Hello,

We are a small workshop making kinetic desk pieces, sold through museum shops and specialist dealers. We want a solar BEAM insect: a six-legged robot that sits in the light and twitches its two feelers, with no battery and no switch. We expect to sell 200 a year.

Dealers show these on ordinary shelves, so it must work indoors in poor light. At 200 lux we want a twitch at least every 15 seconds. In full sun on a sill it must keep twitching and never stick with its feelers held over. After a night in the dark it has to start by itself. Each feeler tip should travel at least 20 mm, so that people notice it across a room.

It should sit on a palm: no more than 110 mm wide, 65 mm long and 60 mm high with the feelers moving, and under 30 g. Our buyers like to see how a thing works, so leave the works on show.

People will prod it. With the body held, a 5 N push anywhere on the head must not leave it bent. Standing on its feet, it should take 2 N pressed down on it. It must not tip over on a 15 degree slope. It stands on any flat surface and connects to nothing.

It has to meet RoHS. Our own bench must be able to readjust the running of the feelers when a piece comes back for service.

We have small lathes and mills, a printer, saws, hand presses, and benches for soldering, winding and fine assembly. Local firms do casting, moulding, sheet metal, laser cutting, plating, springs and circuit boards for us, and we buy clock and instrument parts from the trade.

Regards

## Design

**What 14 microamps can move**

The dim shelf decides this design. An amorphous calculator cell of 35 x 14 mm fits on an insect's back and gives about 14 µA at 200 lux. I allow 2 µA for capacitor leakage and 0.35 µA for an idling trigger. That leaves 11.6 µA, or 175 µC in the 15 seconds allowed.

A miniature motor with an eccentric weight takes something like 50 mA, so 175 µC would run it for 3.5 ms. A moving-coil movement, as in a level meter, works on about 1 mA. It also needs no gears, because the feeler sits directly on the coil. Left uncased, it is the mechanism the customer wants on show. I use two, one per feeler, and their pivot seats make the eyes.

Each coil has 640 turns of 0.025 mm wire, 1050 ohms. In parallel, the pair would take twice the charge for the same torque, about 250 µC, and miss the 15 seconds. In series they are 2100 ohms and start at 1.0 mA from 2.1 V. A pulse of 0.14 s takes about 124 µC. From a 270 µF capacitor that costs 0.46 V, and the current ends near 0.78 mA. Recharging takes 124 / 11.6, about 11 s.

A trigger that switches off when the voltage falls would fail in sun. The cell then gives up to 13 mA against the coils' 1.6 mA, so the voltage never falls and the feelers stay over. I end the pulse by time instead. A voltage detector fires once the rail has stood above 2.1 V for 0.3 s, and a 1 µF capacitor holds the transistor on for the pulse. Nothing needs resetting after a night in the dark.

**One working gap**

A ferrite core magnet of D section sits in a steel pole shoe, and the coil swings round both. Only the inboard side of the coil works, between the magnet and the yoke. A yoke closed round both sides would add torque, but it would hide the coil and stop me sliding core and coil in from the side.

One side is enough. With 0.16 T over the yoke's 8 mm width at 7.35 mm radius, 640 x 0.16 x 0.008 x 0.00735 gives 6 µN m per milliamp. Two hairsprings of 0.68 µN m per radian each, wound on by 50 degrees, ask 1.2 µN m at rest and 2.4 after the 52 degree swing. The pivots take about 0.2. At the weak end of the pulse the coil gives 4.7 against 2.6. This needs oriented Y30 ferrite: I estimate 3.1 to 3.6 µN m per milliamp from the isotropic grade, which leaves little or nothing in hand at the stop.

The yoke is 1 mm steel. Seen square on, the working gap is 14.7 x 8 mm. At 0.16 T it carries 19 µWb, which divides between two 8 mm² limbs at 1.2 T. Half the thickness would need over 2 T, and mild steel saturates before that.

The feeler tip is 26 mm from its axis, so 52 degrees moves it 23 mm in a straight line. It rests 32 degrees outward and stops 20 degrees past upright, where the two tips are 3 mm apart. One degree moves a tip 0.45 mm, so each wire is trued on a gauge as it is glued in. The former's slots leave it 2.6 degrees each way for that. They grip only 0.6 mm of its length, so the glue that holds it is in the cross hole of the front pivot base, 1.8 mm long. Two pins in the pole shoe stop the edge of the coil former.

**Keeping the bearings in line**

The yoke and both pivot arms are one piece of DC01, laser-cut as a cross, folded and nickel-plated. Separate arms would put another joint between the bearings and the core, which the coil clears by only 0.5 mm. The bearing threads are opened and tapped in line after bending, in a jig that locates on the same yoke faces as the pole shoe. For 400 frames a year I would not make a press tool.

The shoe is milled from S235. A lip on its upper ear lies on the yoke's tip, and a tongue on the lower ear enters a notch. The magnet pulls both home and holds them while the glue sets.

The coil former is a closed aluminium ring, so eddy currents in it damp the swing. It is milled without a seam. Phenolic saddles insulate the brass pivot bases from it, because those bases carry the coil current. The feeler may join the front base to the former, which does no harm: the front spring ties that base to the frame anyway, and the rear base stays insulated. Hardened pivots run in sapphire cups, and the jewel screws have a 0.25 mm pitch, so the 0.04 mm end play is about a sixth of a turn. Pivots, jewels, magnets, stop pins and hairsprings on their collets are bought.

Current enters at an insulated tag, runs through the rear spring, coil, front spring and zero lever into the frame, then out through the other movement. The two frames, soldered back to back, are the link between the coils. Two leads run from the tags to the board and two from the cell.

**A heavy head on thin wire**

The head is about three quarters of the mass, centred 11 mm behind the eyes. With the rest near 37 mm, the centre of mass lies about 17 mm back. With the front feet at 5 mm it would stand on the slope, but a 2 N press on the eyes would tip it: 2 x 5.5 = 11 N mm forward against 0.27 x 12 = 3 back. So the front feet stand 5 mm ahead of the eyes. That leaves 22 mm at a height of about 27 mm, and it tips forward at roughly 39 degrees.

Under that press each front leg gives about 6 mm and the nose drops by 7 degrees. This carries the eyes some 3 mm forward, but the front feet spread forward by as much. The 5 mm therefore stays, and 2 x 5 + 0.27 x 22 = 16 N mm keeps the middle feet down.

The legs are 0.9 mm wire, about 2 g for six. In 2 mm brass rod they would weigh 11 g and take the insect past 30 g. A 2 N press can fall on one pair, and up to 14 mm off the middle. With the body's weight, one leg then takes up to 1.5 N at up to 50 mm from the root, once it has spread, or 75 N mm. On a section modulus of 0.072 mm³ it makes about 1040 MPa. Soft wire would stay bent, so I use hard-drawn spring wire with a strength near 2000 MPa, tinned for soldering.

The neck is the same wire. A 5 N push on the front of the head makes about 128 N mm at the ties' roots. Two ties alone would put all of that into solder joints in a 1 mm board. I add a stay over each tie, rooted 7.5 mm further back, so the moment becomes push and pull: 11 N down each tie and 8.5 N up each stay.

The cell lies on both yokes and on one wire post behind, with its insulating coat underneath. The board is 1 mm FR4, 25 x 35 mm. The 270 µF capacitor lies over the left front leg's hole, so the front legs enter from below and end flush with the top face.

**Putting it together**

The frames, ties and stays are soldered before any magnet is near. Each coil gets its saddles, bases, feeler, balance weight and springs on the bench. Coil tails are soldered to the bases while these are loose, so no iron touches a glued base. Core and coil then slide in from the side. Zero levers, terminal plates, seats and jewel screws follow. The end play is set, the springs are soldered and wound on at their collets, and the screws are lacquered. The finished head drops into the board, and the cell goes on last. For service, the lacquer is broken and the front jewel screw turned with a screwdriver.

**Against the brief**

- Twitch at 200 lux: about 11 s against 15 s, by calculation. The full swing within one pulse is to be tested.
- Sun, and starting after dark: provided for by the timed trigger; to be tested on a built board.
- Tip travel: 23 mm between the stops against 20 mm; to be tested with the full swing.
- Size: met, 99 mm wide, 64 mm long and 53.5 mm high as the feelers pass upright.
- Mass: met by calculation, to be weighed. The drawn parts add up to about 27 g, which leaves 3 g for the leads and the small parts under the board.
- Works on show: met.
- 5 N on the head: not yet shown for the feelers and coils. A feeler that is folded over springs back, by the sum below, but one trapped against an edge of the head may kink, which is to be tested. For the neck I estimate 9 N at the worst place; to be tested, since an off-centre push also twists the neck. Feelers aside, the coils reach furthest out at the sides, and what 5 N on one does to its former, pivots and jewels must be worked out before release.
- 2 N standing: met by calculation for balance and for the leg wire, at the eyes too, as the front feet stand ahead of them. A press on the eyes and the solder pads at the leg roots are to be tested.
- 15 degree slope: met, about 39 degrees.
- Any flat surface, no connections: met as drawn, with all six feet on one plane and the cell and circuit on board. The legs are levelled with pliers.
- RoHS: the solder is lead-free. The C360 brass holds about 3% lead and relies on the exemption for copper alloys. Certificates for bought parts are to be collected.
- Readjustment: met, as the front jewel screw resets the end play and the collets, turned on their necks, the spring tension.
- Volume: 200 a year suits laser cutting, small turned parts and hand assembly.

The weak spot is the feelers. In 0.3 mm aluminium they would begin to bend at about 0.02 N on the tip, and stiffer wire would weigh down the coil. So they are of superelastic nickel-titanium, which springs back and at 0.2 mm weighs about the same (0.2² x 6.5 = 0.26 against 0.3² x 2.7 = 0.24). The spring firm sets its bends by heat, and the wire can't be bent true afterwards.

Such wire recovers from about 6% strain, which at 0.2 mm is a bend of 0.1 / 0.06 = 1.7 mm radius. A finger on the tip that folds the 20 mm feeler through 90 degrees bends it to 13 mm on average and about 6 mm at the root, or 1.6%. A feeler trapped against an edge of the head can be bent tighter, so a 5 N push is to be tested for kinks at the root and harm to the pivots. The magnet gaps are open and will collect iron dust, which can jam a coil. This is unsolved: the customer must be asked whether a clear cover over the movements would do.

design.py (build123d, millimetres) builds the pieces and their assembly, and ends with product, the parts list, where each made piece names the folder of its shop programs. Its other words: bodies: what moves as one, the first standing still; joins: how the copies of a body hold; joints: a tree, each at 0 in the pose drawn; flexible: thin and springy; stops: copies that meet at the end of a range; springs: their two ends; cables: drawn only; order: each copy with the way it comes from, and how far; show: about six seconds of the product at work; in_place: wound, tied or threaded where it sits; yearly: how many are made in a year; spec: the ratings, loads, sizes and flows of such a product; drives: what moves each axis; tools: tool points with their payload. Part 1 of 2:

FILE: design.py
"""Solar BEAM insect: two moving-coil meter movements twitch its feelers each time the cell has charged the capacitor."""
from math import asin, atan2, cos, degrees, hypot, radians, sin, sqrt, tan

from build123d import *


# Stance. The body's own frame starts between the eyes: x across, y toward the tail, z up.
EYE_HEIGHT = 29
PITCH = 9  # nose up
EYE_X = 10.5
CORE_Y = 11  # middle of each movement
REST = 32  # feelers lean outward by this
SWING = 52  # inward from rest

# Frame: yoke, back wall and both pivot arms in one piece
FRAME_T = 1
FRAME_BEND_R = 1
YOKE_R = 9.4
YOKE_W = 8
YOKE_SLOPE = 25
YOKE_TIP = 2.4  # past the axis
YOKE_CORNER_R = 0.8
ARM_W = 4.4
ARM_END_D = 6.8
ARM_OUT = 9.8  # outer face of each arm, from the middle
NOTCH_W, NOTCH_LEAD_R = 4.2, 0.5  # in the lower tip, for the pole shoe's tongue
FIX_D, FIX_PITCH, FIX_L, FIX_X = 1.6, 0.35, 3, 5.3  # M1.6 x 3 for the terminal plate; both arms are tapped, so one frame serves either side

# Core. The magnet draws the shoe's upper lip onto the yoke's tip, and its lower tongue onto the floor of the notch
CORE_L = 6
CORE_FLAT = 1.5  # joint of magnet and shoe, outboard of the axis
MAGNET_R = 6
MAGNET_SEAT_W = 11.9  # between the ears
SHOE_R, SHOE_FLANK_R = 6.4, 5  # 0.5 clear of the coil
EAR_IN, EAR_OUT, EAR_LEAD = 1.2, 3.2, 0.3
SHOE_GLUE = 0.1  # each side, between ear and yoke
SHOE_H = YOKE_R - FRAME_T - SHOE_GLUE
LIP_TOP = 9
TONGUE_W = 4
STOP_D, STOP_L = 1, 10  # ISO 2338 1 x 10, flush in front
STOP_HOLE_D = 1.05
STOP_CIRCLE_R = 5.5

# Coil: a seamless channel. Two horns at each end locate a saddle, and the feeler is trued in their slots
FORMER_L, FORMER_H, FORMER_W = 13.8, 9.2, 4.4  # inside length and height, width
FORMER_T, CHEEK_H = 0.3, 0.4
FORMER_R = 1.2
HORN_W, HORN_H, HORN_SLOT_W = 2, 1.4, 0.4
WINDING_T, WINDING_W = 0.3, FORMER_W - 2 * FORMER_T
TAIL_D = 0.1  # the ends of the 0.025 wire
RIM = FORMER_H / 2 + FORMER_T + CHEEK_H
STOP_LEAD = degrees(asin((FORMER_W + STOP_D) / 2 / STOP_CIRCLE_R))
STOPS = [(STOP_CIRCLE_R * cos(radians(a)), STOP_CIRCLE_R * sin(radians(a))) for a in (-REST - STOP_LEAD, SWING - REST + STOP_LEAD)]

# Saddle: bridges the cheeks, so that the live pivot base touches neither winding nor former
SADDLE_L, SADDLE_T = 14, 0.5
SADDLE_W, SADDLE_MIDDLE_W, SADDLE_MIDDLE_L = 4.1, 5.4, 4.4
SADDLE_PLAY = 0.1  # at the horns and at the spigot
TAIL_HOLE_D, TAIL_HOLE_X = 0.6, 2.8
COIL_FACE = RIM + SADDLE_T

# Pivots and jewels
SPIGOT_D, SPIGOT_L = 2, 0.4
BASE_D, BASE_T = 3.2, 0.3
BOSS_D, BOSS_H = 1.8, 1.45
NECK_D, NECK_L, NECK_LEAD = 1.4, 0.5, 0.1  # takes the hairspring's collet
BASE_H = BOSS_H + NECK_L
CROSS_D, CROSS_Z = 0.3, 0.6  # the feeler is glued in the front base's
PIVOT_D, PIVOT_L, PIVOT_LEAD = 0.5, 1.6, 0.05
PIVOT_DEPTH = 0.8  # the pivot stands on the flat floor of its hole, and a guided ring punch crimps the neck's end onto it
PIVOT_CONE = 0.2  # its rounded point is drawn flat
PIVOT_TIP = COIL_FACE + BASE_H - PIVOT_DEPTH + PIVOT_L
JEWEL_D, JEWEL_L = 1, 0.8
CUP_D, CUP_DEPTH = 0.56, 0.5
JEWEL_HOLE_D = 1.05
END_PLAY = 0.04
JEWEL_FACE = PIVOT_TIP + END_PLAY / 2 - CUP_DEPTH

# Pivot seat (the eye) and jewel screw
SEAT_D, SEAT_HEAD = 5.6, 0.5
SEAT_THREAD, SEAT_PITCH = 3.5, 0.35  # M3.5 x 0.35, run in to 0.04 N m by a stud driver in its bore
SEAT_SINK_D = 2.4
RELIEF_D, RELIEF_W, SEAT_LAND = 3, 0.5, 0.4  # the land centres lever or plate
LACQUER_L, LACQUER_W, LACQUER_H = 7.4, 4.6, 1.5  # the cap of an oval drop
LACQUER_AT = 2.9  # inboard of the axis
SMEAR_R, SMEAR_T = 2.6, 0.1  # where it runs over the eye, up to the jewel screw
SCREW_D, SCREW_PITCH, SCREW_L = 2, 0.25, 2.8  # M2 x 0.25
SLOT_W, SLOT_DEPTH = 0.4, 0.5
EDGE = 0.15
CLAMPED_T = 0.8  # zero lever and terminal plate
CLAMPED_HOLE_D = 3.7
SEAT_SHANK = CLAMPED_T + FRAME_T

# Hairspring
SPRING_R, SPRING_W = 3.2, NECK_L
SPRING_T = 0.1  # the ribbon is 0.02 thick
SPRING_HALF_TURNS = 8
COLLET_D, COLLET_GRIP, COLLET_SLIT = 2, 0.02, 0.15  # split, and sprung onto the neck
ANCHOR_R = 4.3
ANCHOR_DROP_D, ANCHOR_DROP_H = 1.8, 0.6  # solder on each finger that holds a spring's tail
SPRING_Z = COIL_FACE + BOSS_H  # its inner face

# Zero lever
LEVER_D = 6.4
LEVER_TAB_W, LEVER_TAB_L = 2.4, 5.6
LEVER_FINGER_W = 2
LEVER_BEND_R = 0.7
LEVER_REACH = ARM_OUT - SPRING_Z

# Terminal plate and tag
PLATE_R, PLATE_TOP, PLATE_IN, PLATE_FOOT = 3.2, 8, 7.5, 2.2
PLATE_CORNER_R = 2.5
PLATE_HORN_W, PLATE_HORN_X, PLATE_HORN_R = 1.1, 4.7, 0.4  # two horns keep the tag's finger from turning about the rivet
FINGER_PLAY = 0.1
FIX_HOLE_D = 1.7
RIVET_AT = (-0.3, 5.4)
RIVET_D, RIVET_HOLE_D = 1.2, 1.3
TAG_T, TAG_BEND_R = 0.5, 0.4
TAG_X = 4  # inner face of its finger, 0.7 clear of the arm
TAG_LOW, TAG_FINGER_W, TAG_TOP, TAG_IN = 1, 2, 7.2, 2.4
TAG_CLEAR_R = 3.5  # keeps it 0.7 off the seat
TAG_REACH = ARM_OUT + CLAMPED_T - SPRING_Z
TAG_ANGLE = degrees(asin(TAG_X / ANCHOR_R))

# Feeler, of superelastic wire with its bends set by heat
FEELER_D = 0.2
FEELER_BEND_R = 0.9
FEELER_ROOT, FEELER_CRANK, FEELER_L, FEELER_RAKE = 7.2, 3, 20, 20
FEELER_TAIL = 5.8
WEIGHT_D, WEIGHT_L, WEIGHT_AT, WEIGHT_HOLE_D = 1.3, 1.6, 3.3, 0.3  # slid along the tail until it cancels the feeler's moment

# Board, in the body's frame
BOARD_T = 1
BOARD_TOP = -6.5
BOARD_W = 25
BOARD_FRONT, BOARD_CORNER, BOARD_TAIL = 23, 54.5, 58
BOARD_CORNER_R = 1
BOARD_UNDER = BOARD_TOP - BOARD_T
WIRE_HOLE_D, LEAD_HOLE_D = 1.1, 0.8
LEG_PAD_D, WIRE_PAD_D, LEAD_PAD_D = 3, 2.2, 1.5
FILLET_H, FILLET_PLAY = 0.7, 0.02  # solder round each wire
MOUND_H = 1.5  # solder heaped round each leg's first bend
LEAD_D, LEAD_OUT, LEAD_PITCH = 0.5, 0.6, 2.54

# Legs, of hard-drawn tinned wire, levelled with pliers: hole in the board, hip and knee in the body's frame; ankle and toe on the floor
WIRE_D, WIRE_BEND_R = 0.9, 1.8
LEG_X = 10.5
LEG_STRAIGHT = 0.2  # from the board to the first bend
LEGS = {
    "front": dict(y=25.5, hip=(20, 19, -4.5), knee=(25.5, 14, 11), ankle=(39.5, -2.5), toe=(42.5, -6)),  # ahead of the eyes, so that a press there can't tip it
    "middle": dict(y=40.5, hip=(22, 41, -3.5), knee=(28.5, 38.5, 10), ankle=(43.5, 38), toe=(49.5, 38.5)),
    "rear": dict(y=48.5, hip=(21, 56.5, -3.5), knee=(24, 55, 12.5), ankle=(44, 56), toe=(49, 57)),
}
TOE_D, TOE_L = 1.4, 2.6  # solder drop on each front foot
NOSE_D, NOSE_DEPTH = 5.6, 2.6
NOSE_AT = (0, 1.9, 0.3)

# Neck and cell post, of the legs' wire. A tie under each frame's arms and a stay over them make a truss that bears 9 N anywhere on the head
TIE_X, TIE_Y, TIE_END = FRAME_T + WIRE_D / 2, 25.5, 9
TIE_Z = -(ARM_W + WIRE_D) / 2
STAY_Y, STAY_RISE, STAY_KNEE = 33, 3, 23
POST_Y, POST_ARM = 45.5, 9

# Solar cell: glass uppermost, the film under it, and an insulating back coat that leaves two solder terminals bare
CELL_W, CELL_L, CELL_T = 14, 35, 1.1
CELL_FRONT = 12.5
CELL_MIDDLE = CELL_FRONT + CELL_L / 2
CELL_MARGIN, COAT_MARGIN = 0.6, 0.3
FILM_T, COAT_T = 0.1, 0.1  # silicon and contacts are microns thick
CELL_UNDER = sqrt(YOKE_R**2 - (EYE_X - CELL_W / 2 + COAT_MARGIN) ** 2)  # the coat rests on both yokes and on the post
SEGMENTS, SCRIBE_W = 4, 0.5
SEGMENT_PITCH = (CELL_L - 2 * CELL_MARGIN + SCRIBE_W) / SEGMENTS
CONTACT_W, PAD_L, LINK_L = 1.7, 3.7, 7.9  # an end pad at each end, a link across each scribe line
PAD_Y = (CELL_L - PAD_L) / 2 - CELL_MARGIN
CONTACT_X = CELL_MARGIN + CONTACT_W / 2 - CELL_W / 2
TERMINAL_W, TERMINAL_X, TERMINAL_Y = 2, -2.8, 12.5  # under the end segments; the front one lies behind the yokes
GLUE_D, GLUE_H, GLUE_Y = 3.6, 3.4, 13.5
POST_Z = CELL_UNDER - WIRE_D / 2
POST_GLUE_W, POST_GLUE_L, POST_GLUE_H = 3.2, 6, 1.6

# Parts that stand on the board
CAP_D, CAP_L, CAP_PITCH = 6.3, 11, 2.5
CAP_X, CAP_FRONT, CAP_PADS_Y = -9.8, 23, 36
BEAD_D, BEAD_L, BEAD_LEAD_D, BEAD_PITCH = 3.2, 3.8, 0.8, 10.16  # SOD-57
BEAD_AT = (-2.3, 42.3)
TIMER_D, TIMER_L, TIMER_Y, TIMER_TOP = 4.2, 7, 51, 12  # tantalum bead in its sleeve

# Parts under the board, leaded (middle, pins, pitch) and surface-mounted (middle, angle), and the pads of the four leads; only their solder shows
UNDER = {"Q1": ((6.5, 37.5), 3, LEAD_PITCH), "D2": ((-5, 48.5), 2, 2 * LEAD_PITCH),
         "R2": ((5.3, 48.5), 2, 2 * LEAD_PITCH), "R3": ((5.3, 45.2), 2, 2 * LEAD_PITCH)}
CHIPS = {"U1": ((-3.3, 38), 0), "C3": ((-6.6, 39), -90), "C4": ((0.8, 37), 0), "C5": ((-1.2, 41.3), 0), "R1": ((0.8, 39.1), 0)}
CELL_PADS = [(-3.5, 29.5), (3.5, 29.5)]
COIL_PADS = [(-5, 26), (5, 26)]

BODY = Pos(0, 0, EYE_HEIGHT) * Rot(-PITCH, 0, 0)


def world(*point):
    """A point of the body's frame, in the product's."""
    return (BODY * Pos(*point)).position


def way(*direction):
    return (world(*direction) - world(0, 0, 0)).normalized()


def row(middle, count, pitch):
    return [(middle[0] + (k - (count - 1) / 2) * pitch, middle[1]) for k in range(count)]


LEG_HOLES = [(side * LEG_X, leg["y"]) for leg in LEGS.values() for side in (-1, 1)]
WIRE_HOLES = [(side * TIE_X, y) for y in (TIE_Y, STAY_Y) for side in (-1, 1)] + [(0, POST_Y)]
ABOVE = {"C1": ((CAP_X, CAP_PADS_Y), 2, CAP_PITCH), "C2": ((0, TIMER_Y), 2, LEAD_PITCH), "D1": (BEAD_AT, 2, BEAD_PITCH)}
BEAD_HOLES = row(*ABOVE["D1"])  # its thick leads take the wires' hole
TOP_LEAD_HOLES = row(*ABOVE["C1"]) + row(*ABOVE["C2"])
LEAD_HOLES = TOP_LEAD_HOLES + [hole for part in UNDER.values() for hole in row(*part)] + CELL_PADS + COIL_PADS
BOARD_OUTLINE = [(-BOARD_W / 2, BOARD_FRONT), (BOARD_W / 2, BOARD_FRONT), (BOARD_W / 2, BOARD_CORNER), (0, BOARD_TAIL), (-BOARD_W / 2, BOARD_CORNER)]


def bent_wire(corners, diameter, radius):
    """Round wire through the corners, with one bend radius."""
    corners = [Vector(c) for c in corners]
    with BuildPart() as wire:
        with BuildLine() as path:
            start = corners[0]
            for before, corner, after in zip(corners, corners[1:], corners[2:]):
                come, go = (corner - before).normalized(), (after - corner).normalized()
                setback = radius * tan(radians(come.get_angle(go)) / 2)
                Line(start, corner - come * setback)
                start = corner + go * setback
                TangentArc(corner - come * setback, start, tangent=come)
            Line(start, corners[-1])
        with BuildSketch(Plane(corners[0], z_dir=corners[1] - corners[0])):
            Circle(diameter / 2)
        sweep(path=path.wire())
    return wire.part


def yoke_outline(inset):
    """The yoke seen along the axis, x outward: its outer face at inset 0, its inner at FRAME_T."""
    top, back = YOKE_R - inset, inset - EYE_X
    crown = -top * tan(radians(YOKE_SLOPE / 2))
    shoulder = top - (crown - back) * tan(radians(YOKE_SLOPE))
    with BuildSketch() as outline:
        Polygon((YOKE_TIP, top), (crown, top), (back, shoulder), (back, -shoulder), (crown, -top), (YOKE_TIP, -top), align=None)
        fillet(outline.vertices().group_by(Axis.X)[1], top)
        fillet(outline.vertices().group_by(Axis.X)[0], FRAME_BEND_R + FRAME_T - inset)
    return outline.sketch


def fork_outline(inset):
    """The two pivot arms seen from above, x outward."""
    with BuildSketch() as outline:
        Rectangle(EYE_X - inset, 2 * (ARM_OUT - inset), align=(Align.MAX, Align.CENTER))
        fillet(outline.vertices().group_by(Axis.X)[0], FRAME_BEND_R + FRAME_T - inset)
    return outline.sketch


def make_frame():
    with BuildPart() as frame:
        with BuildSketch():
            add(yoke_outline(0))
            add(yoke_outline(FRAME_T), mode=Mode.SUBTRACT)
        extrude(amount=YOKE_W / 2, both=True)
        fillet(frame.edges().filter_by(Axis.Y).group_by(Axis.X)[-1], YOKE_CORNER_R)
        with Locations((EAR_IN, -YOKE_R)):
            Box(YOKE_TIP, 2 * FRAME_T, NOTCH_W, align=(Align.MIN, Align.CENTER, Align.CENTER), mode=Mode.SUBTRACT)
        fillet(frame.edges().filter_by(Axis.Y).group_by(Axis.X)[-1].filter_by_position(Axis.Z, -NOTCH_W / 2 - EDGE, NOTCH_W / 2 + EDGE), NOTCH_LEAD_R)
        with BuildSketch(Plane.XZ):
            add(fork_outline(0))
            add(fork_outline(FRAME_T), mode=Mode.SUBTRACT)
        extrude(amount=ARM_W / 2, both=True)
        with Locations((0, 0, ARM_OUT - FRAME_T / 2), (0, 0, FRAME_T / 2 - ARM_OUT)):
            Cylinder(ARM_END_D / 2, FRAME_T)
        Hole(SEAT_THREAD / 2)
        with Locations((-FIX_X, 0)):
            Hole(FIX_D / 2)
    return frame.part


def shoe_outline():
    """A round that sweeps out into two ears, which lie between the yoke's tips."""
    with BuildSketch() as outline:
        Circle(SHOE_R)
        split(bisect_by=Plane.YZ.offset(EAR_IN))
        with Locations((EAR_IN, 0)):
            Rectangle(EAR_OUT - EAR_IN, 2 * SHOE_H, align=(Align.MIN, Align.CENTER))
        fillet(outline.vertices().group_by(Axis.X)[1].filter_by_position(Axis.Y, -SHOE_R, SHOE_R), SHOE_FLANK_R)
        corners = outline.vertices().group_by(Axis.X)[0].sort_by(Axis.Y)
        chamfer([corners[0], corners[-1]], EAR_LEAD)
    return outline.sketch


def make_pole_shoe():
    with BuildPart() as shoe:
        extrude(shoe_outline(), amount=CORE_L / 2, both=True)
        with Locations((EAR_OUT, SHOE_H)):  # lip
            Box(EAR_OUT - YOKE_TIP, LIP_TOP - SHOE_H, CORE_L, align=(Align.MAX, Align.MIN, Align.CENTER))
        with Locations((EAR_OUT, -YOKE_R)):  # tongue
            Box(EAR_OUT - EAR_IN, YOKE_R - SHOE_H + EAR_LEAD, TONGUE_W, align=(Align.MAX, Align.MIN, Align.CENTER))
        Box(2 * CORE_FLAT, MAGNET_SEAT_W, CORE_L, mode=Mode.SUBTRACT)
        with Locations(*STOPS):
            Hole(STOP_HOLE_D / 2)
    return shoe.part


def make_core_magnet():
    with BuildPart() as magnet:
        Cylinder(MAGNET_R, CORE_L)
        split(bisect_by=Plane.YZ.offset(CORE_FLAT), keep=Keep.BOTTOM)
    return magnet.part


def make_stop_pin():
    with BuildPart() as pin:
        Cylinder(STOP_D / 2, STOP_L, align=(Align.CENTER, Align.CENTER, Align.MIN))
        chamfer(pin.edges().filter_by(GeomType.CIRCLE), STOP_D / 10)
    return pin.part


def coil_outline(grow):
    with BuildSketch() as outline:
        RectangleRounded(FORMER_L + 2 * grow, FORMER_H + 2 * grow, FORMER_R + grow)
    return outline.sketch


def make_coil_former():
    slot_floor = COIL_FACE + CROSS_Z - FEELER_D / 2
    with BuildPart() as former:
        with BuildSketch(Plane.XZ):
            add(coil_outline(FORMER_T + CHEEK_H))
            Rectangle(HORN_W, 2 * (RIM + HORN_H))
            with GridLocations(0, 2 * slot_floor + HORN_H, 1, 2):
                Rectangle(HORN_SLOT_W, HORN_H, mode=Mode.SUBTRACT)
            add(coil_outline(0), mode=Mode.SUBTRACT)
        extrude(amount=FORMER_W / 2, both=True)
        with BuildSketch(Plane.XZ):  # the channel for the winding
            add(coil_outline(FORMER_T + CHEEK_H + 2 * HORN_H))
            add(coil_outline(FORMER_T), mode=Mode.SUBTRACT)
        extrude(amount=WINDING_W / 2, both=True, mode=Mode.SUBTRACT)
    return former.part


def make_coil_winding():
    with BuildPart() as winding:
        with BuildSketch(Plane.XZ):
            add(coil_outline(FORMER_T + WINDING_T))
            add(coil_outline(FORMER_T), mode=Mode.SUBTRACT)
        extrude(amount=WINDING_W / 2, both=True)
    return winding.part


def saddle_outline():
    end, middle = (SADDLE_L / 2, SADDLE_W / 2), (SADDLE_MIDDLE_L / 2, SADDLE_MIDDLE_W / 2)
    with BuildSketch() as outline:
        Polygon((0, 0), (end[0], 0), end, (end[0] - middle[0], end[1]), middle, (0, middle[1]), align=None)
        mirror(about=Plane.YZ)
        mirror(about=Plane.XZ)
        with GridLocations(0, WINDING_W - SADDLE_PLAY + HORN_W, 1, 2):
            Rectangle(HORN_W + SADDLE_PLAY, HORN_W, mode=Mode.SUBTRACT)
        Circle((SPIGOT_D + SADDLE_PLAY) / 2, mode=Mode.SUBTRACT)
        with Locations((TAIL_HOLE_X, 0)):
            Circle(TAIL_HOLE_D / 2, mode=Mode.SUBTRACT)
    return outline.sketch


def make_coil_saddle():
    with BuildPart() as saddle:
        extrude(saddle_outline(), amount=SADDLE_T)
    return saddle.part


def make_pivot_base():
    """The face that lies on the saddle is z = 0."""
    with BuildPart() as base:
        Cylinder(SPIGOT_D / 2, SPIGOT_L, align=(Align.CENTER, Align.CENTER, Align.MAX))
        for d, top in ((BASE_D, BASE_T), (BOSS_D, BOSS_H), (NECK_D, BASE_H)):
            Cylinder(d / 2, top, align=(Align.CENTER, Align.CENTER, Align.MIN))
        chamfer(base.edges().sort_by(Axis.Z)[-1], NECK_LEAD)
        with Locations((0, 0, BASE_H)):
            Hole(PIVOT_D / 2, PIVOT_DEPTH)
        with Locations(Plane.XZ.shift_origin((0, 0, CROSS_Z))):
            Hole(CROSS_D / 2)
    return base.part


def make_pivot():
    """Its tip is the origin."""
    with BuildPart() as pivot:
        Cylinder(PIVOT_D / 2, PIVOT_L, align=(Align.CENTER, Align.CENTER, Align.MAX))
        chamfer(pivot.edges().sort_by(Axis.Z)[-1], PIVOT_CONE)
        chamfer(pivot.edges().sort_by(Axis.Z)[0], PIVOT_LEAD)
    return pivot.part


def make_jewel():
    with BuildPart() as jewel:
        with BuildSketch(Plane.XZ):
            Polygon((CUP_D / 2, 0), (JEWEL_D / 2, 0), (JEWEL_D / 2, JEWEL_L), (0, JEWEL_L), (0, CUP_DEPTH),
                    (CUP_D / 2 - PIVOT_CONE, CUP_DEPTH), (CUP_D / 2, CUP_DEPTH - PIVOT_CONE), align=None)
        revolve()
    return jewel.part


def make_jewel_screw():
    with BuildPart() as screw:
        Cylinder(SCREW_D / 2, SCREW_L, align=(Align.CENTER, Align.CENTER, Align.MIN))
        chamfer(screw.edges().sort_by(Axis.Z)[0], EDGE)
        Cylinder(JEWEL_HOLE_D / 2, JEWEL_L, align=(Align.CENTER, Align.CENTER, Align.MIN), mode=Mode.SUBTRACT)
        with Locations((0, 0, SCREW_L)):
            Box(SCREW_D, SLOT_W, 2 * SLOT_DEPTH, mode=Mode.SUBTRACT)
    return screw.part


def make_pivot_seat():
    """The face under its head is z = 0."""
    with BuildPart() as seat:
        Cylinder(SEAT_D / 2, SEAT_HEAD, align=(Align.CENTER, Align.CENTER, Align.MIN))
        Cylinder(SEAT_THREAD / 2, SEAT_SHANK, align=(Align.CENTER, Align.CENTER, Align.MAX))
        chamfer(seat.edges().sort_by(Axis.Z)[0], EDGE)
        with BuildSketch(Plane.XY.offset(-SEAT_LAND)):
            Circle(SEAT_THREAD / 2)
            Circle(RELIEF_D / 2, mode=Mode.SUBTRACT)
        extrude(amount=-RELIEF_W, mode=Mode.SUBTRACT)
        with Locations((0, 0, SEAT_HEAD)):
            CounterSinkHole(SCREW_D / 2, SEAT_SINK_D / 2, counter_sink_angle=90)
    return seat.part


def make_lacquer():
    """A dab that locks the seat and the zero lever to the arm, whose face is z = 0."""
    with BuildPart() as dab:
        with BuildSketch(Plane.XY.offset(LACQUER_H - LACQUER_W / 2)):
            Ellipse(LACQUER_L / 2, LACQUER_W / 2)
            split(bisect_by=Plane.XZ, keep=Keep.BOTTOM)
        revolve(axis=Axis((0, 0, LACQUER_H - LACQUER_W / 2), (1, 0, 0)), revolution_arc=180)
        split(bisect_by=Plane.XY)
        with Locations((LACQUER_AT, 0, 0)):
            Cylinder(LEVER_D / 2, CLAMPED_T, align=(Align.CENTER, Align.CENTER, Align.MIN), mode=Mode.SUBTRACT)
            Cylinder(SEAT_D / 2, CLAMPED_T + SEAT_HEAD, align=(Align.CENTER, Align.CENTER, Align.MIN), mode=Mode.SUBTRACT)
        with BuildSketch(Plane.XY.offset(CLAMPED_T + SEAT_HEAD)):
            with Locations((LACQUER_AT, 0)):
                Circle(SMEAR_R)
                Circle(SEAT_SINK_D / 2, mode=Mode.SUBTRACT)
            Ellipse(LACQUER_L / 2, LACQUER_W / 2, mode=Mode.INTERSECT)
        extrude(amount=SMEAR_T)
    return dab.part


def make_hairspring():
    """Half turns about two centres, from the collet out to a tail that ends on +y."""
    first = (COLLET_D + SPRING_T) / 2
    step = (SPRING_R - first) / (SPRING_HALF_TURNS - 0.5)
    ends = [(-1) ** k * (first + k * step) for k in range(SPRING_HALF_TURNS)] + [ANCHOR_R - SPRING_T / 2]
    with BuildPart() as spring:
        with BuildSketch():
            for a, b in zip(ends, ends[1:]):
                with BuildSketch(mode=Mode.PRIVATE) as half:
                    with Locations((0, (a + b) / 2)):
                        Circle(abs(b - a) / 2 + SPRING_T / 2)
                        Circle(abs(b - a) / 2 - SPRING_T / 2, mode=Mode.SUBTRACT)
                    split(bisect_by=Plane.YZ, keep=Keep.TOP if a > 0 else Keep.BOTTOM)
                add(half.sketch)
        extrude(amount=SPRING_W)
    return spring.part


def make_hairspring_collet():
    """The spring's maker pins the ribbon to it, opposite the slit."""
    with BuildPart() as collet:
        with BuildSketch():
            Circle(COLLET_D / 2)
            Circle((NECK_D - COLLET_GRIP) / 2, mode=Mode.SUBTRACT)
            Rectangle(COLLET_SLIT, COLLET_D, align=(Align.CENTER, Align.MAX), mode=Mode.SUBTRACT)
        extrude(amount=SPRING_W)
    return collet.part


def make_anchor_solder():
    with BuildPart() as drop:
        with BuildSketch(Plane.XZ):
            Ellipse(ANCHOR_DROP_D / 2, ANCHOR_DROP_H)
            Rectangle(ANCHOR_DROP_D, ANCHOR_DROP_D, align=(Align.MIN, Align.MIN), mode=Mode.INTERSECT)
        revolve()
    return drop.part


def finger_section(root, inner, thickness, radius, reach):
    """A sheet on y = 0 from x = root, folded down with its inner face at x = inner."""
    with BuildSketch() as section:
        Polygon((root, 0), (inner, 0), (inner, -reach), (inner + thickness, -reach), (inner + thickness, thickness), (root, thickness), align=None)
        fillet(section.vertices().sort_by_distance((inner + thickness, thickness, 0))[0], radius + thickness)
        fillet(section.vertices().sort_by_distance((inner, 0, 0))[0], radius)
    return section.sketch


def make_zero_lever():
    with BuildPart() as lever:
        with BuildSketch():
            Circle(LEVER_D / 2)
            Rectangle(LEVER_TAB_W, LEVER_TAB_L, align=(Align.CENTER, Align.MAX))
        extrude(amount=CLAMPED_T)
        with BuildSketch(Plane.YZ):
            add(finger_section(0, ANCHOR_R, CLAMPED_T, LEVER_BEND_R, LEVER_REACH))
        extrude(amount=LEVER_FINGER_W / 2, both=True)
        Hole(CLAMPED_HOLE_D / 2)
    return lever.part


def plate_outline():
    with BuildSketch() as outline:
        Polygon((PLATE_R, 0), (PLATE_R, PLATE_TOP), (-PLATE_IN, PLATE_TOP), (-PLATE_IN, -PLATE_FOOT), (0, -PLATE_FOOT), align=None)
        fillet(outline.vertices().group_by(Axis.Y)[-1], PLATE_CORNER_R)
        Circle(PLATE_R)
        with Locations((PLATE_HORN_X, TAG_LOW + TAG_FINGER_W / 2)):
            RectangleRounded(PLATE_R, TAG_FINGER_W + FINGER_PLAY + 2 * PLATE_HORN_W, PLATE_HORN_R, align=(Align.MAX, Align.CENTER))
            Rectangle(PLATE_HORN_X - TAG_X + TAG_BEND_R, TAG_FINGER_W + FINGER_PLAY, align=(Align.MAX, Align.CENTER), mode=Mode.SUBTRACT)
        Circle(CLAMPED_HOLE_D / 2, mode=Mode.SUBTRACT)
        with Locations((-FIX_X, 0)):
            Circle(FIX_HOLE_D / 2, mode=Mode.SUBTRACT)
        with Locations(RIVET_AT):
            Circle(RIVET_HOLE_D / 2, mode=Mode.SUBTRACT)
    return outline.sketch


def make_terminal_plate():
    with BuildPart() as plate:
        extrude(plate_outline(), amount=CLAMPED_T)
    return plate.part


def tag_outline():
    """The flat of the tag that lies on the plate, up to the root of its finger."""
    root, step = TAG_X - TAG_BEND_R, TAG_LOW + TAG_FINGER_W
    with BuildSketch() as outline:
        Polygon((root, TAG_LOW), (root, TAG_TOP), (-TAG_IN, TAG_TOP), (-TAG_IN, step), (0, step), (0, TAG_LOW), align=None)
        fillet(outline.vertices().group_by(Axis.Y)[-1], TAG_FINGER_W)
        Circle(TAG_CLEAR_R, mode=Mode.SUBTRACT)
        with Locations(RIVET_AT):
            Circle(RIVET_HOLE_D / 2, mode=Mode.SUBTRACT)
    return outline.sketch


def make_terminal_tag():
    with BuildPart() as tag:
        extrude(tag_outline(), amount=TAG_T)
        with BuildSketch(Plane.XZ.offset(-TAG_LOW)):
            add(finger_section(TAG_CLEAR_R, TAG_X, TAG_T, TAG_BEND_R, TAG_REACH))
        extrude(amount=-TAG_FINGER_W)
    return tag.part


def make_rivet():
    grip, head_r, head_h = CLAMPED_T + TAG_T, 0.875 * RIVET_D, 0.6 * RIVET_D
    with BuildPart() as rivet:
        with BuildSketch(Plane.XZ):
            with BuildLine():
                Polyline((head_r, 0), (RIVET_D / 2, 0), (RIVET_D / 2, -grip), (head_r, -grip))
                TangentArc((0, head_h), (head_r, 0), tangent=(1, 0))
                TangentArc((0, -grip - head_h), (head_r, -grip), tangent=(1, 0))
                Line((0, head_h), (0, -grip - head_h))
            make_face()
        revolve()
    return rivet.part


def make_plate_screw():
    """ISO 4762 M1.6 x 3."""
    head_d, key = 3, 1.5
    with BuildPart() as screw:
        Cylinder(head_d / 2, FIX_D, align=(Align.CENTER, Align.CENTER, Align.MIN))
        Cylinder(FIX_D / 2, FIX_L, align=(Align.CENTER, Align.CENTER, Align.MAX))
        chamfer([screw.edges().sort_by(Axis.Z)[0], screw.edges().sort_by(Axis.Z)[-1]], EDGE)
        with BuildSketch(Plane.XY.offset(FIX_D)):
            RegularPolygon(key / 2, 6, major_radius=False)
        extrude(amount=-FIX_D / 2, mode=Mode.SUBTRACT)
    return screw.part


FEELER_CORNERS = [(0, -FEELER_TAIL, 0), (0, FEELER_ROOT, 0), (0, FEELER_ROOT, FEELER_CRANK),
                  (0, FEELER_ROOT + FEELER_L * cos(radians(FEELER_RAKE)), FEELER_CRANK - FEELER_L * sin(radians(FEELER_RAKE)))]


def make_feeler():
    return bent_wire(FEELER_CORNERS, FEELER_D, FEELER_BEND_R)


def make_balance_weight():
    with BuildPart() as weight:
        Cylinder(WEIGHT_D / 2, WEIGHT_L, align=(Align.CENTER, Align.CENTER, Align.MIN))
        Hole(WEIGHT_HOLE_D / 2)
    return weight.part


def make_board():
    """The middle of its front edge is the origin."""
    with BuildPart() as board:
        with BuildSketch() as outline, Locations((0, -BOARD_FRONT)):
            Polygon(*BOARD_OUTLINE, align=None)
            fillet(outline.vertices(), BOARD_CORNER_R)
            with Locations(*LEG_HOLES, *WIRE_HOLES, *BEAD_HOLES):
                Circle(WIRE_HOLE_D / 2, mode=Mode.SUBTRACT)
            with Locations(*LEAD_HOLES):
                Circle(LEAD_HOLE_D / 2, mode=Mode.SUBTRACT)
        extrude(amount=BOARD_T)
    return board.part


def leg_path(pair, side):
    """The corners of a leg in the product's frame. The front pair enters the board from below."""
    leg = LEGS[pair]
    if pair == "front":
        start, face, out, sole = BOARD_TOP, BOARD_UNDER, -1, TOE_D / 2
    else:
        start, face, out, sole = BOARD_UNDER - LEAD_OUT, BOARD_TOP, 1, WIRE_D / 2
    x, y, z = leg["hip"]
    run, rise = hypot(x - LEG_X, y - leg["y"]) - WIRE_BEND_R, out * (z - face) - LEG_STRAIGHT
    angle = atan2(run, rise) + asin(WIRE_BEND_R / hypot(run, rise))
    bend = face + out * (LEG_STRAIGHT + WIRE_BEND_R * tan(angle / 2))
    corners = [world(LEG_X, leg["y"], start), world(LEG_X, leg["y"], bend), world(*leg["hip"]), world(*leg["knee"]),
               Vector(*leg["ankle"], sole), Vector(*leg["toe"], sole)]
    return [Vector(side * c.X, c.Y, c.Z) for c in corners]


def leg_corners(pair, side):
    """The same, from the leg's own root."""
    path = leg_path(pair, side)
    return [c - path[0] for c in path]


def make_front_leg_left():
    return bent_wire(leg_corners("front", -1), WIRE_D, WIRE_BEND_R)


def make_front_leg_right():
    return bent_wire(leg_corners("front", 1), WIRE_D, WIRE_BEND_R)


def make_middle_leg_left():
    return bent_wire(leg_corners("middle", -1), WIRE_D, WIRE_BEND_R)


def make_middle_leg_right():
    return bent_wire(leg_corners("middle", 1), WIRE_D, WIRE_BEND_R)


def make_rear_leg_left():
    return bent_wire(leg_corners("rear", -1), WIRE_D, WIRE_BEND_R)


def make_rear_leg_right():
    return bent_wire(leg_corners("rear", 1), WIRE_D, WIRE_BEND_R)


TIE_CORNERS = [(0, 0, -BOARD_T - LEAD_OUT), (0, 0, TIE_Z - BOARD_TOP), (0, TIE_END - TIE_Y, TIE_Z - BOARD_TOP)]
STAY_CORNERS = [(0, 0, -BOARD_T - LEAD_OUT), (0, 0, STAY_RISE), (0, STAY_KNEE - STAY_Y, -TIE_Z - BOARD_TOP), (0, TIE_END - STAY_Y, -TIE_Z - BOARD_TOP)]
POST_CORNERS = [(0, 0, -BOARD_T - LEAD_OUT), (0, 0, POST_Z - BOARD_TOP), (0, -POST_ARM, POST_Z - BOARD_TOP)]


def make_head_tie():
    return bent_wire(TIE_CORNERS, WIRE_D, WIRE_BEND_R)


def make_head_stay():
    return bent_wire(STAY_CORNERS, WIRE_D, WIRE_BEND_R)


def make_cell_post():
    return bent_wire(POST_CORNERS, WIRE_D, WIRE_BEND_R)


def make_toe_solder():
    """The end of the wire is the origin, and the wire comes from -z."""
    with BuildPart() as drop:
        with BuildSketch(Plane.XZ):
            with Locations((0, (TOE_D - TOE_L) / 2 - TOE_D / 4)):
                SlotOverall(TOE_L, TOE_D, rotation=90)
            split(bisect_by=Plane.YZ)
        revolve()
        Cylinder(WIRE_D / 2 + 0.01, TOE_L, align=(Align.CENTER, Align.CENTER, Align.MAX), mode=Mode.SUBTRACT)
    return drop.part


def solder_fillet(wire, pad):
    with BuildPart() as joint:
        with BuildSketch(Plane.XZ):
            with BuildLine():
                Polyline((wire / 2 + FILLET_PLAY, FILLET_H), (wire / 2 + FILLET_PLAY, 0), (pad / 2, 0))
                RadiusArc((pad / 2, 0), (wire / 2 + FILLET_PLAY, FILLET_H), -pad / 2)
            make_face()
        revolve()
    return joint.part


def make_leg_solder():
    """The leg bends away toward +x."""
    corner = LEG_STRAIGHT + WIRE_BEND_R
    root = bent_wire([(0, 0, -BOARD_T), (0, 0, corner), (LEG_PAD_D, 0, corner)], WIRE_D + 2 * FILLET_PLAY, WIRE_BEND_R)
    with BuildPart() as mound:
        with BuildSketch(Plane.XZ):
            with BuildLine():
                Polyline((0, MOUND_H), (0, 0), (LEG_PAD_D / 2, 0))
                TangentArc((0, MOUND_H), (LEG_PAD_D / 2, 0), tangent=(1, 0))
            make_face()
        revolve()
        add(root, mode=Mode.SUBTRACT)
    return mound.part


def make_wire_solder():
    return solder_fillet(WIRE_D, WIRE_PAD_D)


def make_lead_solder():
    return solder_fillet(LEAD_D, LEAD_PAD_D)


def make_nose_solder():
    """Fills the notch where the two front arms part."""
    with BuildPart() as bead:
        with BuildSketch(Plane.XY.offset(NOSE_AT[2])):
            Ellipse(NOSE_D / 2, NOSE_DEPTH / 2)
            split(bisect_by=Plane.YZ)
        revolve(axis=Axis((0, 0, NOSE_AT[2]), (0, 1, 0)))
        with BuildSketch():
            with Locations((EYE_X, CORE_Y - NOSE_AT[1])):
                add(fork_outline(0))
            mirror(about=Plane.YZ)
        extrude(amount=ARM_W / 2, both=True, mode=Mode.SUBTRACT)
    return bead.part


def make_cell_glue():
    """Fills the groove between the yokes, up to the cell."""
    with BuildPart() as blob:
        with Locations((0, 0, CELL_UNDER)):
            Cylinder(GLUE_D / 2, GLUE_H, align=(Align.CENTER, Align.CENTER, Align.MAX))
        fillet(blob.edges().sort_by(Axis.Z)[-1], GLUE_D / 5)
        with BuildSketch(Plane.XZ):
            with Locations((EYE_X, 0)):
                add(yoke_outline(0))
            mirror(about=Plane.YZ)
        extrude(amount=GLUE_D, both=True, mode=Mode.SUBTRACT)
    return blob.part


def make_post_glue():
    with BuildPart() as blob:
        with BuildSketch():
            SlotOverall(POST_GLUE_L, POST_GLUE_W, rotation=90)
        extrude(amount=-POST_GLUE_H)
        fillet(blob.edges().group_by(Axis.Z)[0], POST_GLUE_H * 0.8)
        with Locations(Plane.XZ.shift_origin((0, 0, POST_Z - CELL_UNDER))):
            Hole(WIRE_D / 2 + 0.01)
    return blob.part


def make_cell_glass():
    with BuildPart() as glass:
        Box(CELL_W, CELL_L, CELL_T - FILM_T - COAT_T, align=(Align.CENTER, Align.CENTER, Align.MIN))
    return glass.part


def film_patch(width, length, thickness=FILM_T):
    with BuildPart() as patch:
        Box(width, length, thickness, align=(Align.CENTER, Align.CENTER, Align.MIN))
    return patch.part


def make_cell_silicon():
    """One of four cells in series, with its back electrode."""
    return film_patch(CELL_W - 2 * CELL_MARGIN - CONTACT_W, SEGMENT_PITCH - SCRIBE_W)


def make_cell_pad():
    return film_patch(CONTACT_W, PAD_L)


def make_cell_link():
    return film_patch(CONTACT_W, LINK_L)


def make_cell_terminal():
    return film_patch(TERMINAL_W, TERMINAL_W, COAT_T)


def make_cell_back_coat():
    with BuildPart() as coat:
        Box(CELL_W - 2 * COAT_MARGIN, CELL_L - 2 * COAT_MARGIN, COAT_T + FILM_T, align=(Align.CENTER, Align.CENTER, Align.MIN))
        with Locations((0, 0, COAT_T)):
            Box(CELL_W - 2 * CELL_MARGIN, CELL_L - 2 * CELL_MARGIN, FILM_T, align=(Align.CENTER, Align.CENTER, Align.MIN), mode=Mode.SUBTRACT)
        with Locations((TERMINAL_X, 0)), GridLocations(0, 2 * TERMINAL_Y, 1, 2):
            Box(TERMINAL_W, TERMINAL_W, 2 * COAT_T, mode=Mode.SUBTRACT)
    return coat.part


def make_capacitor():
    """Lies on the board; the origin is between its holes."""
    rear, height = CAP_FRONT + CAP_L - CAP_PADS_Y, CAP_D / 2
    with BuildPart() as capacitor:
        with BuildSketch(Plane.XY.offset(height)) as can:
            with Locations((0, rear)):
                Rectangle(CAP_D / 2, CAP_L, align=(Align.MIN, Align.MAX))
            fillet(can.vertices().group_by(Axis.X)[-1], LEAD_D)
            with Locations((CAP_D / 2 + LEAD_D / 2, rear - CAP_D / 4)):
                Circle(LEAD_D, mode=Mode.SUBTRACT)
        revolve(axis=Axis((0, 0, height), (0, 1, 0)))
        for x, _ in row((0, 0), 2, CAP_PITCH):
            add(bent_wire([(x, rear - LEAD_D, height), (x, 0, height), (x, 0, -BOARD_T - LEAD_OUT)], LEAD_D, 2 * LEAD_D))
    return capacitor.part


def make_bead_diode():
    height, low = BEAD_D / 2, -BOARD_T - LEAD_OUT
    with BuildPart() as diode:
        with BuildSketch(Plane.XY.offset(height)):
            Ellipse(BEAD_L / 2, BEAD_D / 2)
            split(bisect_by=Plane.XZ)
        revolve(axis=Axis((0, 0, height), (1, 0, 0)))
        add(bent_wire([(-BEAD_PITCH / 2, 0, low), (-BEAD_PITCH / 2, 0, height), (BEAD_PITCH / 2, 0, height), (BEAD_PITCH / 2, 0, low)], BEAD_LEAD_D, BEAD_LEAD_D))
    return diode.part


def make_timing_capacitor():
    """Stands on its full leads, as the insect's tail."""
    top = TIMER_TOP - BOARD_TOP
    with BuildPart() as bead:
        with BuildSketch(Plane.XZ):
            with BuildLine():
                Polyline((0, top), (0, top - TIMER_L), (TIMER_D / 2, top - TIMER_L), (TIMER_D / 2, top - TIMER_D))
                EllipticalCenterArc((0, top - TIMER_D), TIMER_D / 2, TIMER_D, start_angle=0, arc_size=90)
            make_face()
        revolve()
        with Locations((0, 0, -BOARD_T - LEAD_OUT)), GridLocations(LEAD_PITCH, 0, 2, 1):
            Cylinder(LEAD_D / 2, top - TIMER_L + BOARD_T + 2 * LEAD_OUT, align=(Align.CENTER, Align.CENTER, Align.MIN))
    return bead.part


def fore(side, out, lean=0):
    """On a movement's axis, so far ahead of its middle: z forward, y up and leaning outward."""
    return BODY * Pos(side * EYE_X, CORE_Y - out, 0) * Rot(0, side * lean, 0) * Rot(90, 0, 0)


def aft(side, out, lean=0):
    """The same behind its middle, with z toward the tail."""
    return BODY * Pos(side * EYE_X, CORE_Y + out, 0) * Rot(0, side * lean, 0) * Rot(0, 0, 180) * Rot(90, 0, 0)


def outward(side):
    """The middle of a movement, with x outward and y up."""
    return fore(side, 0) if side > 0 else aft(side, 0)


def on_board(x, y):
    return BODY * Pos(x, y, BOARD_TOP)


def leg_root(pair, side):
    """Where a leg leaves the board: z along the wire, x the way it bends."""
    start, bend, hip, *_ = leg_path(pair, side)
    along, onward = (bend - start).normalized(), hip - bend
    face = world(side * LEG_X, LEGS[pair]["y"], BOARD_UNDER if pair == "front" else BOARD_TOP)
    return Location(Plane(face, x_dir=onward - along * onward.dot(along), z_dir=along))


def toe(side):
    *_, ankle, end = leg_path("front", side)
    return Location(Plane(end, z_dir=end - ankle))

SIDES = (-1, 1)  # left and right, as seen from the front
ENDS = [(end, side) for side in SIDES for end in (fore, aft)]
PLATE_TURN = {-1: 0, 1: 180}  # the right terminal plate hangs down
SPRING_PLACES = [end(side, SPRING_Z, 0 if end is fore else PLATE_TURN[side] - side * TAG_ANGLE) for end, side in ENDS]
FEELER_PLACES = [fore(side, COIL_FACE + CROSS_Z, REST) for side in SIDES]
ANCHOR_Z = SPRING_Z + ANCHOR_DROP_D / 2
ANCHOR_PLACES = [fore(side, ANCHOR_Z) * Pos(0, ANCHOR_R + CLAMPED_T) * Rot(-90, 0, 0) if end is fore
                 else aft(side, ANCHOR_Z, PLATE_TURN[side]) * Pos(TAG_X + TAG_T, TAG_LOW + TAG_FINGER_W / 2) * Rot(0, 90, 0) for end, side in ENDS]
CELL = BODY * Pos(0, CELL_MIDDLE, CELL_UNDER)
FILM = CELL * Pos(0, 0, COAT_T)

if __name__ == "__main__":
    frame, shoe, magnet, stop_pin = make_frame(), make_pole_shoe(), make_core_magnet(), make_stop_pin()
    former, winding, base, pivot = make_coil_former(), make_coil_winding(), make_pivot_base(), make_pivot()
    jewel, screw, seat, spring = make_jewel(), make_jewel_screw(), make_pivot_seat(), make_hairspring()
    lever, plate, tag, rivet = make_zero_lever(), make_terminal_plate(), make_terminal_tag(), make_rivet()
    feeler, weight, tie = make_feeler(), make_balance_weight(), make_head_tie()
    toe_solder, wire_solder, lead_solder = make_toe_solder(), make_wire_solder(), make_lead_solder()
    saddle, collet, plate_screw, stay = make_coil_saddle(), make_hairspring_collet(), make_plate_screw(), make_head_stay()
    lacquer, leg_solder, anchor_solder = make_lacquer(), make_leg_solder(), make_anchor_solder()
    cell_silicon, cell_pad, cell_link, cell_terminal = make_cell_silicon(), make_cell_pad(), make_cell_link(), make_cell_terminal()
    assembly = Compound(children=[
        *[outward(side) * frame for side in SIDES],  # Frame
        *[outward(side) * shoe for side in SIDES],  # Pole shoe
        *[outward(side) * magnet for side in SIDES],  # Core magnet
        *[fore(side, CORE_L / 2 - STOP_L) * Pos(side * x, y) * stop_pin for side in SIDES for x, y in STOPS],  # Stop pin
        *[fore(side, 0, REST) * former for side in SIDES],  # Coil former
        *[fore(side, 0, REST) * winding for side in SIDES],  # Coil winding
        *[end(side, RIM, REST) * saddle for end, side in ENDS],  # Coil saddle
        *[end(side, COIL_FACE, REST) * base for end, side in ENDS],  # Pivot base
        *[end(side, PIVOT_TIP) * pivot for end, side in ENDS],  # Pivot
        *[place * spring for place in SPRING_PLACES],  # Hairspring
        *[place * collet for place in SPRING_PLACES],  # Hairspring collet
        *[place * anchor_solder for place in ANCHOR_PLACES],  # Anchor solder
        *[place * feeler for place in FEELER_PLACES],  # Feeler
        *[place * Pos(0, -WEIGHT_AT) * Rot(90, 0, 0) * weight for place in FEELER_PLACES],  # Balance weight
        *[end(side, JEWEL_FACE) * jewel for end, side in ENDS],  # Jewel
        *[end(side, JEWEL_FACE, REST) * screw for end, side in ENDS],  # Jewel screw
        *[end(side, ARM_OUT + CLAMPED_T) * seat for end, side in ENDS],  # Pivot seat
        *[fore(side, ARM_OUT) * lever for side in SIDES],  # Zero lever
        *[aft(side, ARM_OUT, PLATE_TURN[side]) * plate for side in SIDES],  # Terminal plate
        *[aft(side, ARM_OUT + CLAMPED_T, PLATE_TURN[side]) * tag for side in SIDES],  # Terminal tag
        *[aft(side, ARM_OUT + CLAMPED_T + TAG_T, PLATE_TURN[side]) * Pos(*RIVET_AT) * rivet for side in SIDES],  # Rivet
        *[aft(side, ARM_OUT + CLAMPED_T, PLATE_TURN[side]) * Pos(-FIX_X, 0) * plate_screw for side in SIDES],  # Plate screw
        *[fore(side, ARM_OUT) * Rot(0, 0, 90 - 90 * side) * Pos(-LACQUER_AT, 0) * lacquer for side in SIDES],  # Locking lacquer
        BODY * Pos(0, NOSE_AT[1], 0) * make_nose_solder(),  # Nose solder-1
        *[on_board(side * TIE_X, TIE_Y) * tie for side in SIDES],  # Head tie
        *[on_board(side * TIE_X, STAY_Y) * stay for side in SIDES],  # Head stay
        BODY * Pos(0, BOARD_FRONT, BOARD_UNDER) * make_board(),  # Board-1
        on_board(CAP_X, CAP_PADS_Y) * make_capacitor(),  # Capacitor-1
        on_board(*BEAD_AT) * make_bead_diode(),  # Bead diode-1
        on_board(0, TIMER_Y) * make_timing_capacitor(),  # Timing capacitor-1
        Pos(leg_path("front", -1)[0]) * make_front_leg_left(),  # Front leg left-1
        Pos(leg_path("front", 1)[0]) * make_front_leg_right(),  # Front leg right-1
        Pos(leg_path("middle", -1)[0]) * make_middle_leg_left(),  # Middle leg left-1
        Pos(leg_path("middle", 1)[0]) * make_middle_leg_right(),  # Middle leg right-1
        Pos(leg_path("rear", -1)[0]) * make_rear_leg_left(),  # Rear leg left-1
        Pos(leg_path("rear", 1)[0]) * make_rear_leg_right(),  # Rear leg right-1
        *[leg_root(pair, side) * leg_solder for pair in LEGS for side in SIDES],  # Leg solder
        *[on_board(*hole) * wire_solder for hole in WIRE_HOLES + BEAD_HOLES],  # Wire solder
        *[on_board(*hole) * lead_solder for hole in TOP_LEAD_HOLES],  # Lead solder
        *[toe(side) * toe_solder for side in SIDES],  # Toe solder
        on_board(0, POST_Y) * make_cell_post(),  # Cell post-1
        BODY * Pos(0, GLUE_Y, 0) * make_cell_glue(),  # Cell glue-1
        BODY * Pos(0, POST_Y - POST_ARM + POST_GLUE_L / 2, CELL_UNDER) * make_post_glue(),  # Post glue-1
        FILM * Pos(0, 0, FILM_T) * make_cell_glass(),  # Solar cell glass-1
        CELL * make_cell_back_coat(),  # Solar cell back coat-1
        *[CELL * Pos(TERMINAL_X, y) * cell_terminal for y in (-TERMINAL_Y, TERMINAL_Y)],  # Solar cell terminal
        *[FILM * Pos(CONTACT_W / 2, (k - (SEGMENTS - 1) / 2) * SEGMENT_PITCH) * cell_silicon for k in range(SEGMENTS)],  # Solar cell silicon
        *[FILM * Pos(CONTACT_X, y) * cell_pad for y in (-PAD_Y, PAD_Y)],  # Solar cell pad
        *[FILM * Pos(CONTACT_X, k * SEGMENT_PITCH) * cell_link for k in (-1, 0, 1)],  # Solar cell link
    ])

SOLAR_CELL = "amorphous solar cell 35 x 14 x 1.1, four segments, 2.5 V, 14 uA at 200 lux and up to 13 mA in sun"
HARD_WIRE = "spring steel"  # EN 10270-1 SM, hard drawn
SOLDER = "lead-free soft solder SAC305"
DULL_TIN = "#858570 tin"
LEG_NAMES = [f"{pair.capitalize()} leg {hand}" for pair in LEGS for hand in ("left", "right")]
UP, AHEAD = way(0, 0, 1), way(0, -1, 0)
MOVEMENTS = [("left", -1, 1), ("right", 1, 2)]  # name, side, number of its copies
# 640 turns in 0.16 T give 6 uN m a mA all through the swing. The springs ask 1.2 at rest and 2.4 at the stop, the pivots 0.2.
RATED_TORQUE, PEAK_TORQUE = 3e-6, 6e-6  # N m at 0.5 and 1 mA


def thread(male, d, pitch, start, end, x=0):
    return {"male": male, "d": d, "pitch": pitch, "from": [x, 0, start], "to": [x, 0, end]}


def lead(d, finish, *points):
    return {"d": d, "finish": finish, "through": [["body", world(*at), way(*heading)] for at, heading in points]}


def coil_tail(end, side):
    """An end of the winding, led through the saddle to the flange of its pivot base."""
    place = end(side, COIL_FACE, REST)
    stations = [((TAIL_HOLE_X, 0, WINDING_T - CHEEK_H - SADDLE_T), (0, 0, 1)), ((TAIL_HOLE_X, 0, -TAIL_D), (0, 0, 1)), ((BASE_D / 2, 0, BASE_T - TAIL_D), (-1, 0, 0))]
    return {"d": TAIL_D, "finish": "copper", "through": [
        [f"{MOVEMENTS[side > 0][0]} coil", (place * Pos(*at)).position, (place * Pos(*heading)).position - place.position] for at, heading in stations]}


def movement_joins(n):
    front, rear = 2 * n - 1, 2 * n
    return [
        [f"Pole shoe-{n}", f"Frame-{n}", "glue"], [f"Core magnet-{n}", f"Pole shoe-{n}", "glue"],
        [f"Coil winding-{n}", f"Coil former-{n}", "glue"],  # bonding varnish
        [f"Feeler-{n}", f"Pivot base-{front}", "glue"], [f"Balance weight-{n}", f"Feeler-{n}", "glue"],
        [f"Hairspring-{front}", f"Zero lever-{n}", "solder"], [f"Hairspring-{rear}", f"Terminal tag-{n}", "solder"],
        [f"Anchor solder-{front}", f"Zero lever-{n}", "solder"], [f"Anchor solder-{rear}", f"Terminal tag-{n}", "solder"],
        *[[f"{wire}-{n}", copy, "solder"] for wire in ("Head tie", "Head stay") for copy in (f"Frame-{n}", "Board-1")],
        ["Nose solder-1", f"Frame-{n}", "solder"],
        *[[f"Locking lacquer-{n}", copy, "glue"] for copy in (f"Frame-{n}", f"Zero lever-{n}", f"Pivot seat-{front}")],
        [f"Pivot seat-{rear}", f"Frame-{n}", "glue"],  # locking lacquer in the thread
        *[join for k in (front, rear) for join in (
            [f"Jewel screw-{k}", f"Pivot seat-{k}", "glue"],  # locking lacquer in the thread, once the end play is set
            [f"Stop pin-{k}", f"Pole shoe-{n}", "glue"], [f"Jewel-{k}", f"Jewel screw-{k}", "glue"],
            [f"Coil saddle-{k}", f"Coil former-{n}", "glue"], [f"Pivot base-{k}", f"Coil saddle-{k}", "glue"],
            [f"Pivot-{k}", f"Pivot base-{k}", "crimp"], [f"Hairspring collet-{k}", f"Pivot base-{k}", "press"])],
    ]


def movement_steps(name, side, n):
    """Builds one coil and its core aside, and hangs them in their frame."""
    front, rear = 2 * n - 1, 2 * n
    radial, across = way(side * sin(radians(REST)), 0, cos(radians(REST))), way(side, 0, 0)
    ends = ((front, AHEAD), (rear, -AHEAD))
    return [
        *[{"group": f"base {k}", "steps": [{"put": [f"Pivot base-{k}"]}, {"put": [f"Pivot-{k}"], "from": out, "travel": 3}]} for k, out in ends],
        {"group": f"{name} coil", "steps": [
            {"put": [f"Coil former-{n}"]},
            {"put": [f"Coil winding-{n}"], "in_place": "wound"},
            *[{"put": [f"Coil saddle-{k}"], "from": out, "travel": 5} for k, out in ends],
            # A coil tail is soldered to each base while that is still off the coil; it is glued down cold, and no iron touches it again
            *[{"put": [f"@base {k}"], "from": out, "travel": 5} for k, out in ends],
            {"put": [f"Feeler-{n}"], "from": radial, "travel": 12},
            {"put": [f"Balance weight-{n}"], "from": -radial, "travel": 5},
            *[{"put": [f"{piece}-{k}"], "from": out, "travel": 5} for k, out in ends for piece in ("Hairspring collet", "Hairspring")]]},
        {"group": f"{name} core", "steps": [
            {"put": [f"Pole shoe-{n}"]},
            {"put": [f"Core magnet-{n}"], "from": -across, "travel": 10},
            {"put": [f"Stop pin-{front}"], "from": -AHEAD, "travel": 12},
            {"put": [f"@{name} coil"], "from": radial, "travel": 20},
            {"put": [f"Stop pin-{rear}"], "from": -AHEAD, "travel": 12}]},
        {"put": [f"@{name} core"], "from": across, "travel": 22},  # home on lip and tongue, where the magnet holds it while the glue sets
        {"put": [f"Zero lever-{n}"], "from": AHEAD, "travel": 6},
        {"group": f"{name} terminal", "steps": [
            {"put": [f"Terminal plate-{n}"]},
            {"put": [f"Terminal tag-{n}"], "from": -AHEAD, "travel": 6},
            {"put": [f"Rivet-{n}"], "from": AHEAD, "travel": 5}]},
        {"put": [f"@{name} terminal"], "from": -AHEAD, "travel": 12},
        *[step for k, out in ends for step in (
            {"put": [f"Pivot seat-{k}"], "from": out, "travel": 6},
            {"group": f"jewel {k}", "steps": [{"put": [f"Jewel screw-{k}"]}, {"put": [f"Jewel-{k}"], "from": -out, "travel": 3}]},
            {"put": [f"@jewel {k}"], "from": out, "travel": 6})],
        {"put": [f"Plate screw-{n}"], "from": -AHEAD, "travel": 6},
        *[{"put": [f"Anchor solder-{k}"], "from": iron, "travel": 3} for k, iron in ((front, UP), (rear, across))],
        {"put": [f"Locking lacquer-{n}"], "in_place": "poured"},
    ]


CELL_COUNTS = {"glass": 1, "back coat": 1, "silicon": SEGMENTS, "pad": 2, "link": SEGMENTS - 1, "terminal": 2}
CELL_PARTS = [f"Solar cell {part}-{k + 1}" for part, count in CELL_COUNTS.items() for k in range(count)]
MOUNDS = [f"Leg solder-{k + 1}" for k in range(len(LEG_HOLES))]
FILLETS = [f"Wire solder-{k + 1}" for k in range(len(WIRE_HOLES + BEAD_HOLES))] + [f"Lead solder-{k + 1}" for k in range(len(TOP_LEAD_HOLES))]
TAG_BACK = CORE_Y + ARM_OUT + CLAMPED_T + TAG_T
TAG_LEAD_X = EYE_X - TAG_IN + LEAD_D

product = {
    "name": "Solar BEAM insect robot",
    "yearly": 200,
    "pieces": {
        "Frame": {"folder": "frame", "material": "steel DC01", "finish": "#b0a894 nickel",
                  "threads": [thread(False, d, pitch, z * (ARM_OUT - FRAME_T), z * ARM_OUT, x)
                              for d, pitch, x in ((SEAT_THREAD, SEAT_PITCH, 0), (FIX_D, FIX_PITCH, -FIX_X)) for z in (-1, 1)]},
        "Pole shoe": {"folder": "pole_shoe", "material": "mild steel S235", "finish": "nickel"},
        "Core magnet": {"bought": "ferrite Y30 meter core magnet, D section 12 x 6, magnetised across, square to its flat", "material": "ferrite", "finish": "#3a3634 paint", "grams": 2.15},
        "Stop pin": {"bought": "ISO2338 1x10"},
        "Coil former": {"folder": "coil_former", "material": "aluminium 6061-T6", "finish": "aluminium"},
        "Coil winding": {"bought": "enamelled copper wire 0.025, moving coil of 640 turns, 1050 ohm", "material": "copper", "finish": "#9a4630 paint", "grams": 0.15},
        "Coil saddle": {"folder": "coil_saddle", "material": "phenolic laminate", "finish": "#7f9c6a plastic"},
        "Pivot base": {"folder": "pivot_base", "material": "brass C360", "finish": "brass"},
        "Pivot": {"bought": "instrument pivot 0.5 x 1.6, hardened and polished", "material": "hardened steel", "finish": "steel", "grams": 0.003},
        "Hairspring": {"bought": "meter hairspring 6.4 x 0.5 x 0.02, phosphor bronze, 0.68 uN m a radian", "material": "phosphor bronze", "finish": "bronze", "grams": 0.005, "flexible": True},
        "Hairspring collet": {"bought": "split collet 2 x 0.5 for a 1.4 staff, supplied pinned to its hairspring", "material": "brass", "finish": "brass", "grams": 0.007},
        "Feeler": {"folder": "feeler", "material": "superelastic nickel-titanium", "finish": "steel"},
        "Balance weight": {"folder": "balance_weight", "material": "brass C360", "finish": "brass"},
        "Jewel": {"bought": "sapphire cup jewel bearing 1 x 0.8", "material": "sapphire", "finish": "#b02030 plastic", "grams": 0.002},
        "Jewel screw": {"folder": "jewel_screw", "material": "brass C360", "finish": "brass", "threads": [thread(True, SCREW_D, SCREW_PITCH, 0, SCREW_L)]},
        "Pivot seat": {"folder": "pivot_seat", "material": "brass C360", "finish": "brass",
                       "threads": [thread(True, SEAT_THREAD, SEAT_PITCH, -SEAT_SHANK, -CLAMPED_T), thread(False, SCREW_D, SCREW_PITCH, -SEAT_SHANK, SEAT_HEAD)]},
        "Zero lever": {"folder": "zero_lever", "material": "brass C260", "finish": "tin"},
        "Terminal plate": {"folder": "terminal_plate", "material": "phenolic laminate", "finish": "#9c2a1c plastic"},
        "Terminal tag": {"folder": "terminal_tag", "material": "brass C260", "finish": "tin"},
        "Rivet": {"bought": "RIVET 1.2x1.3", "material": "brass", "finish": "brass"},
        "Plate screw": {"bought": "ISO4762 M1.6x3"},
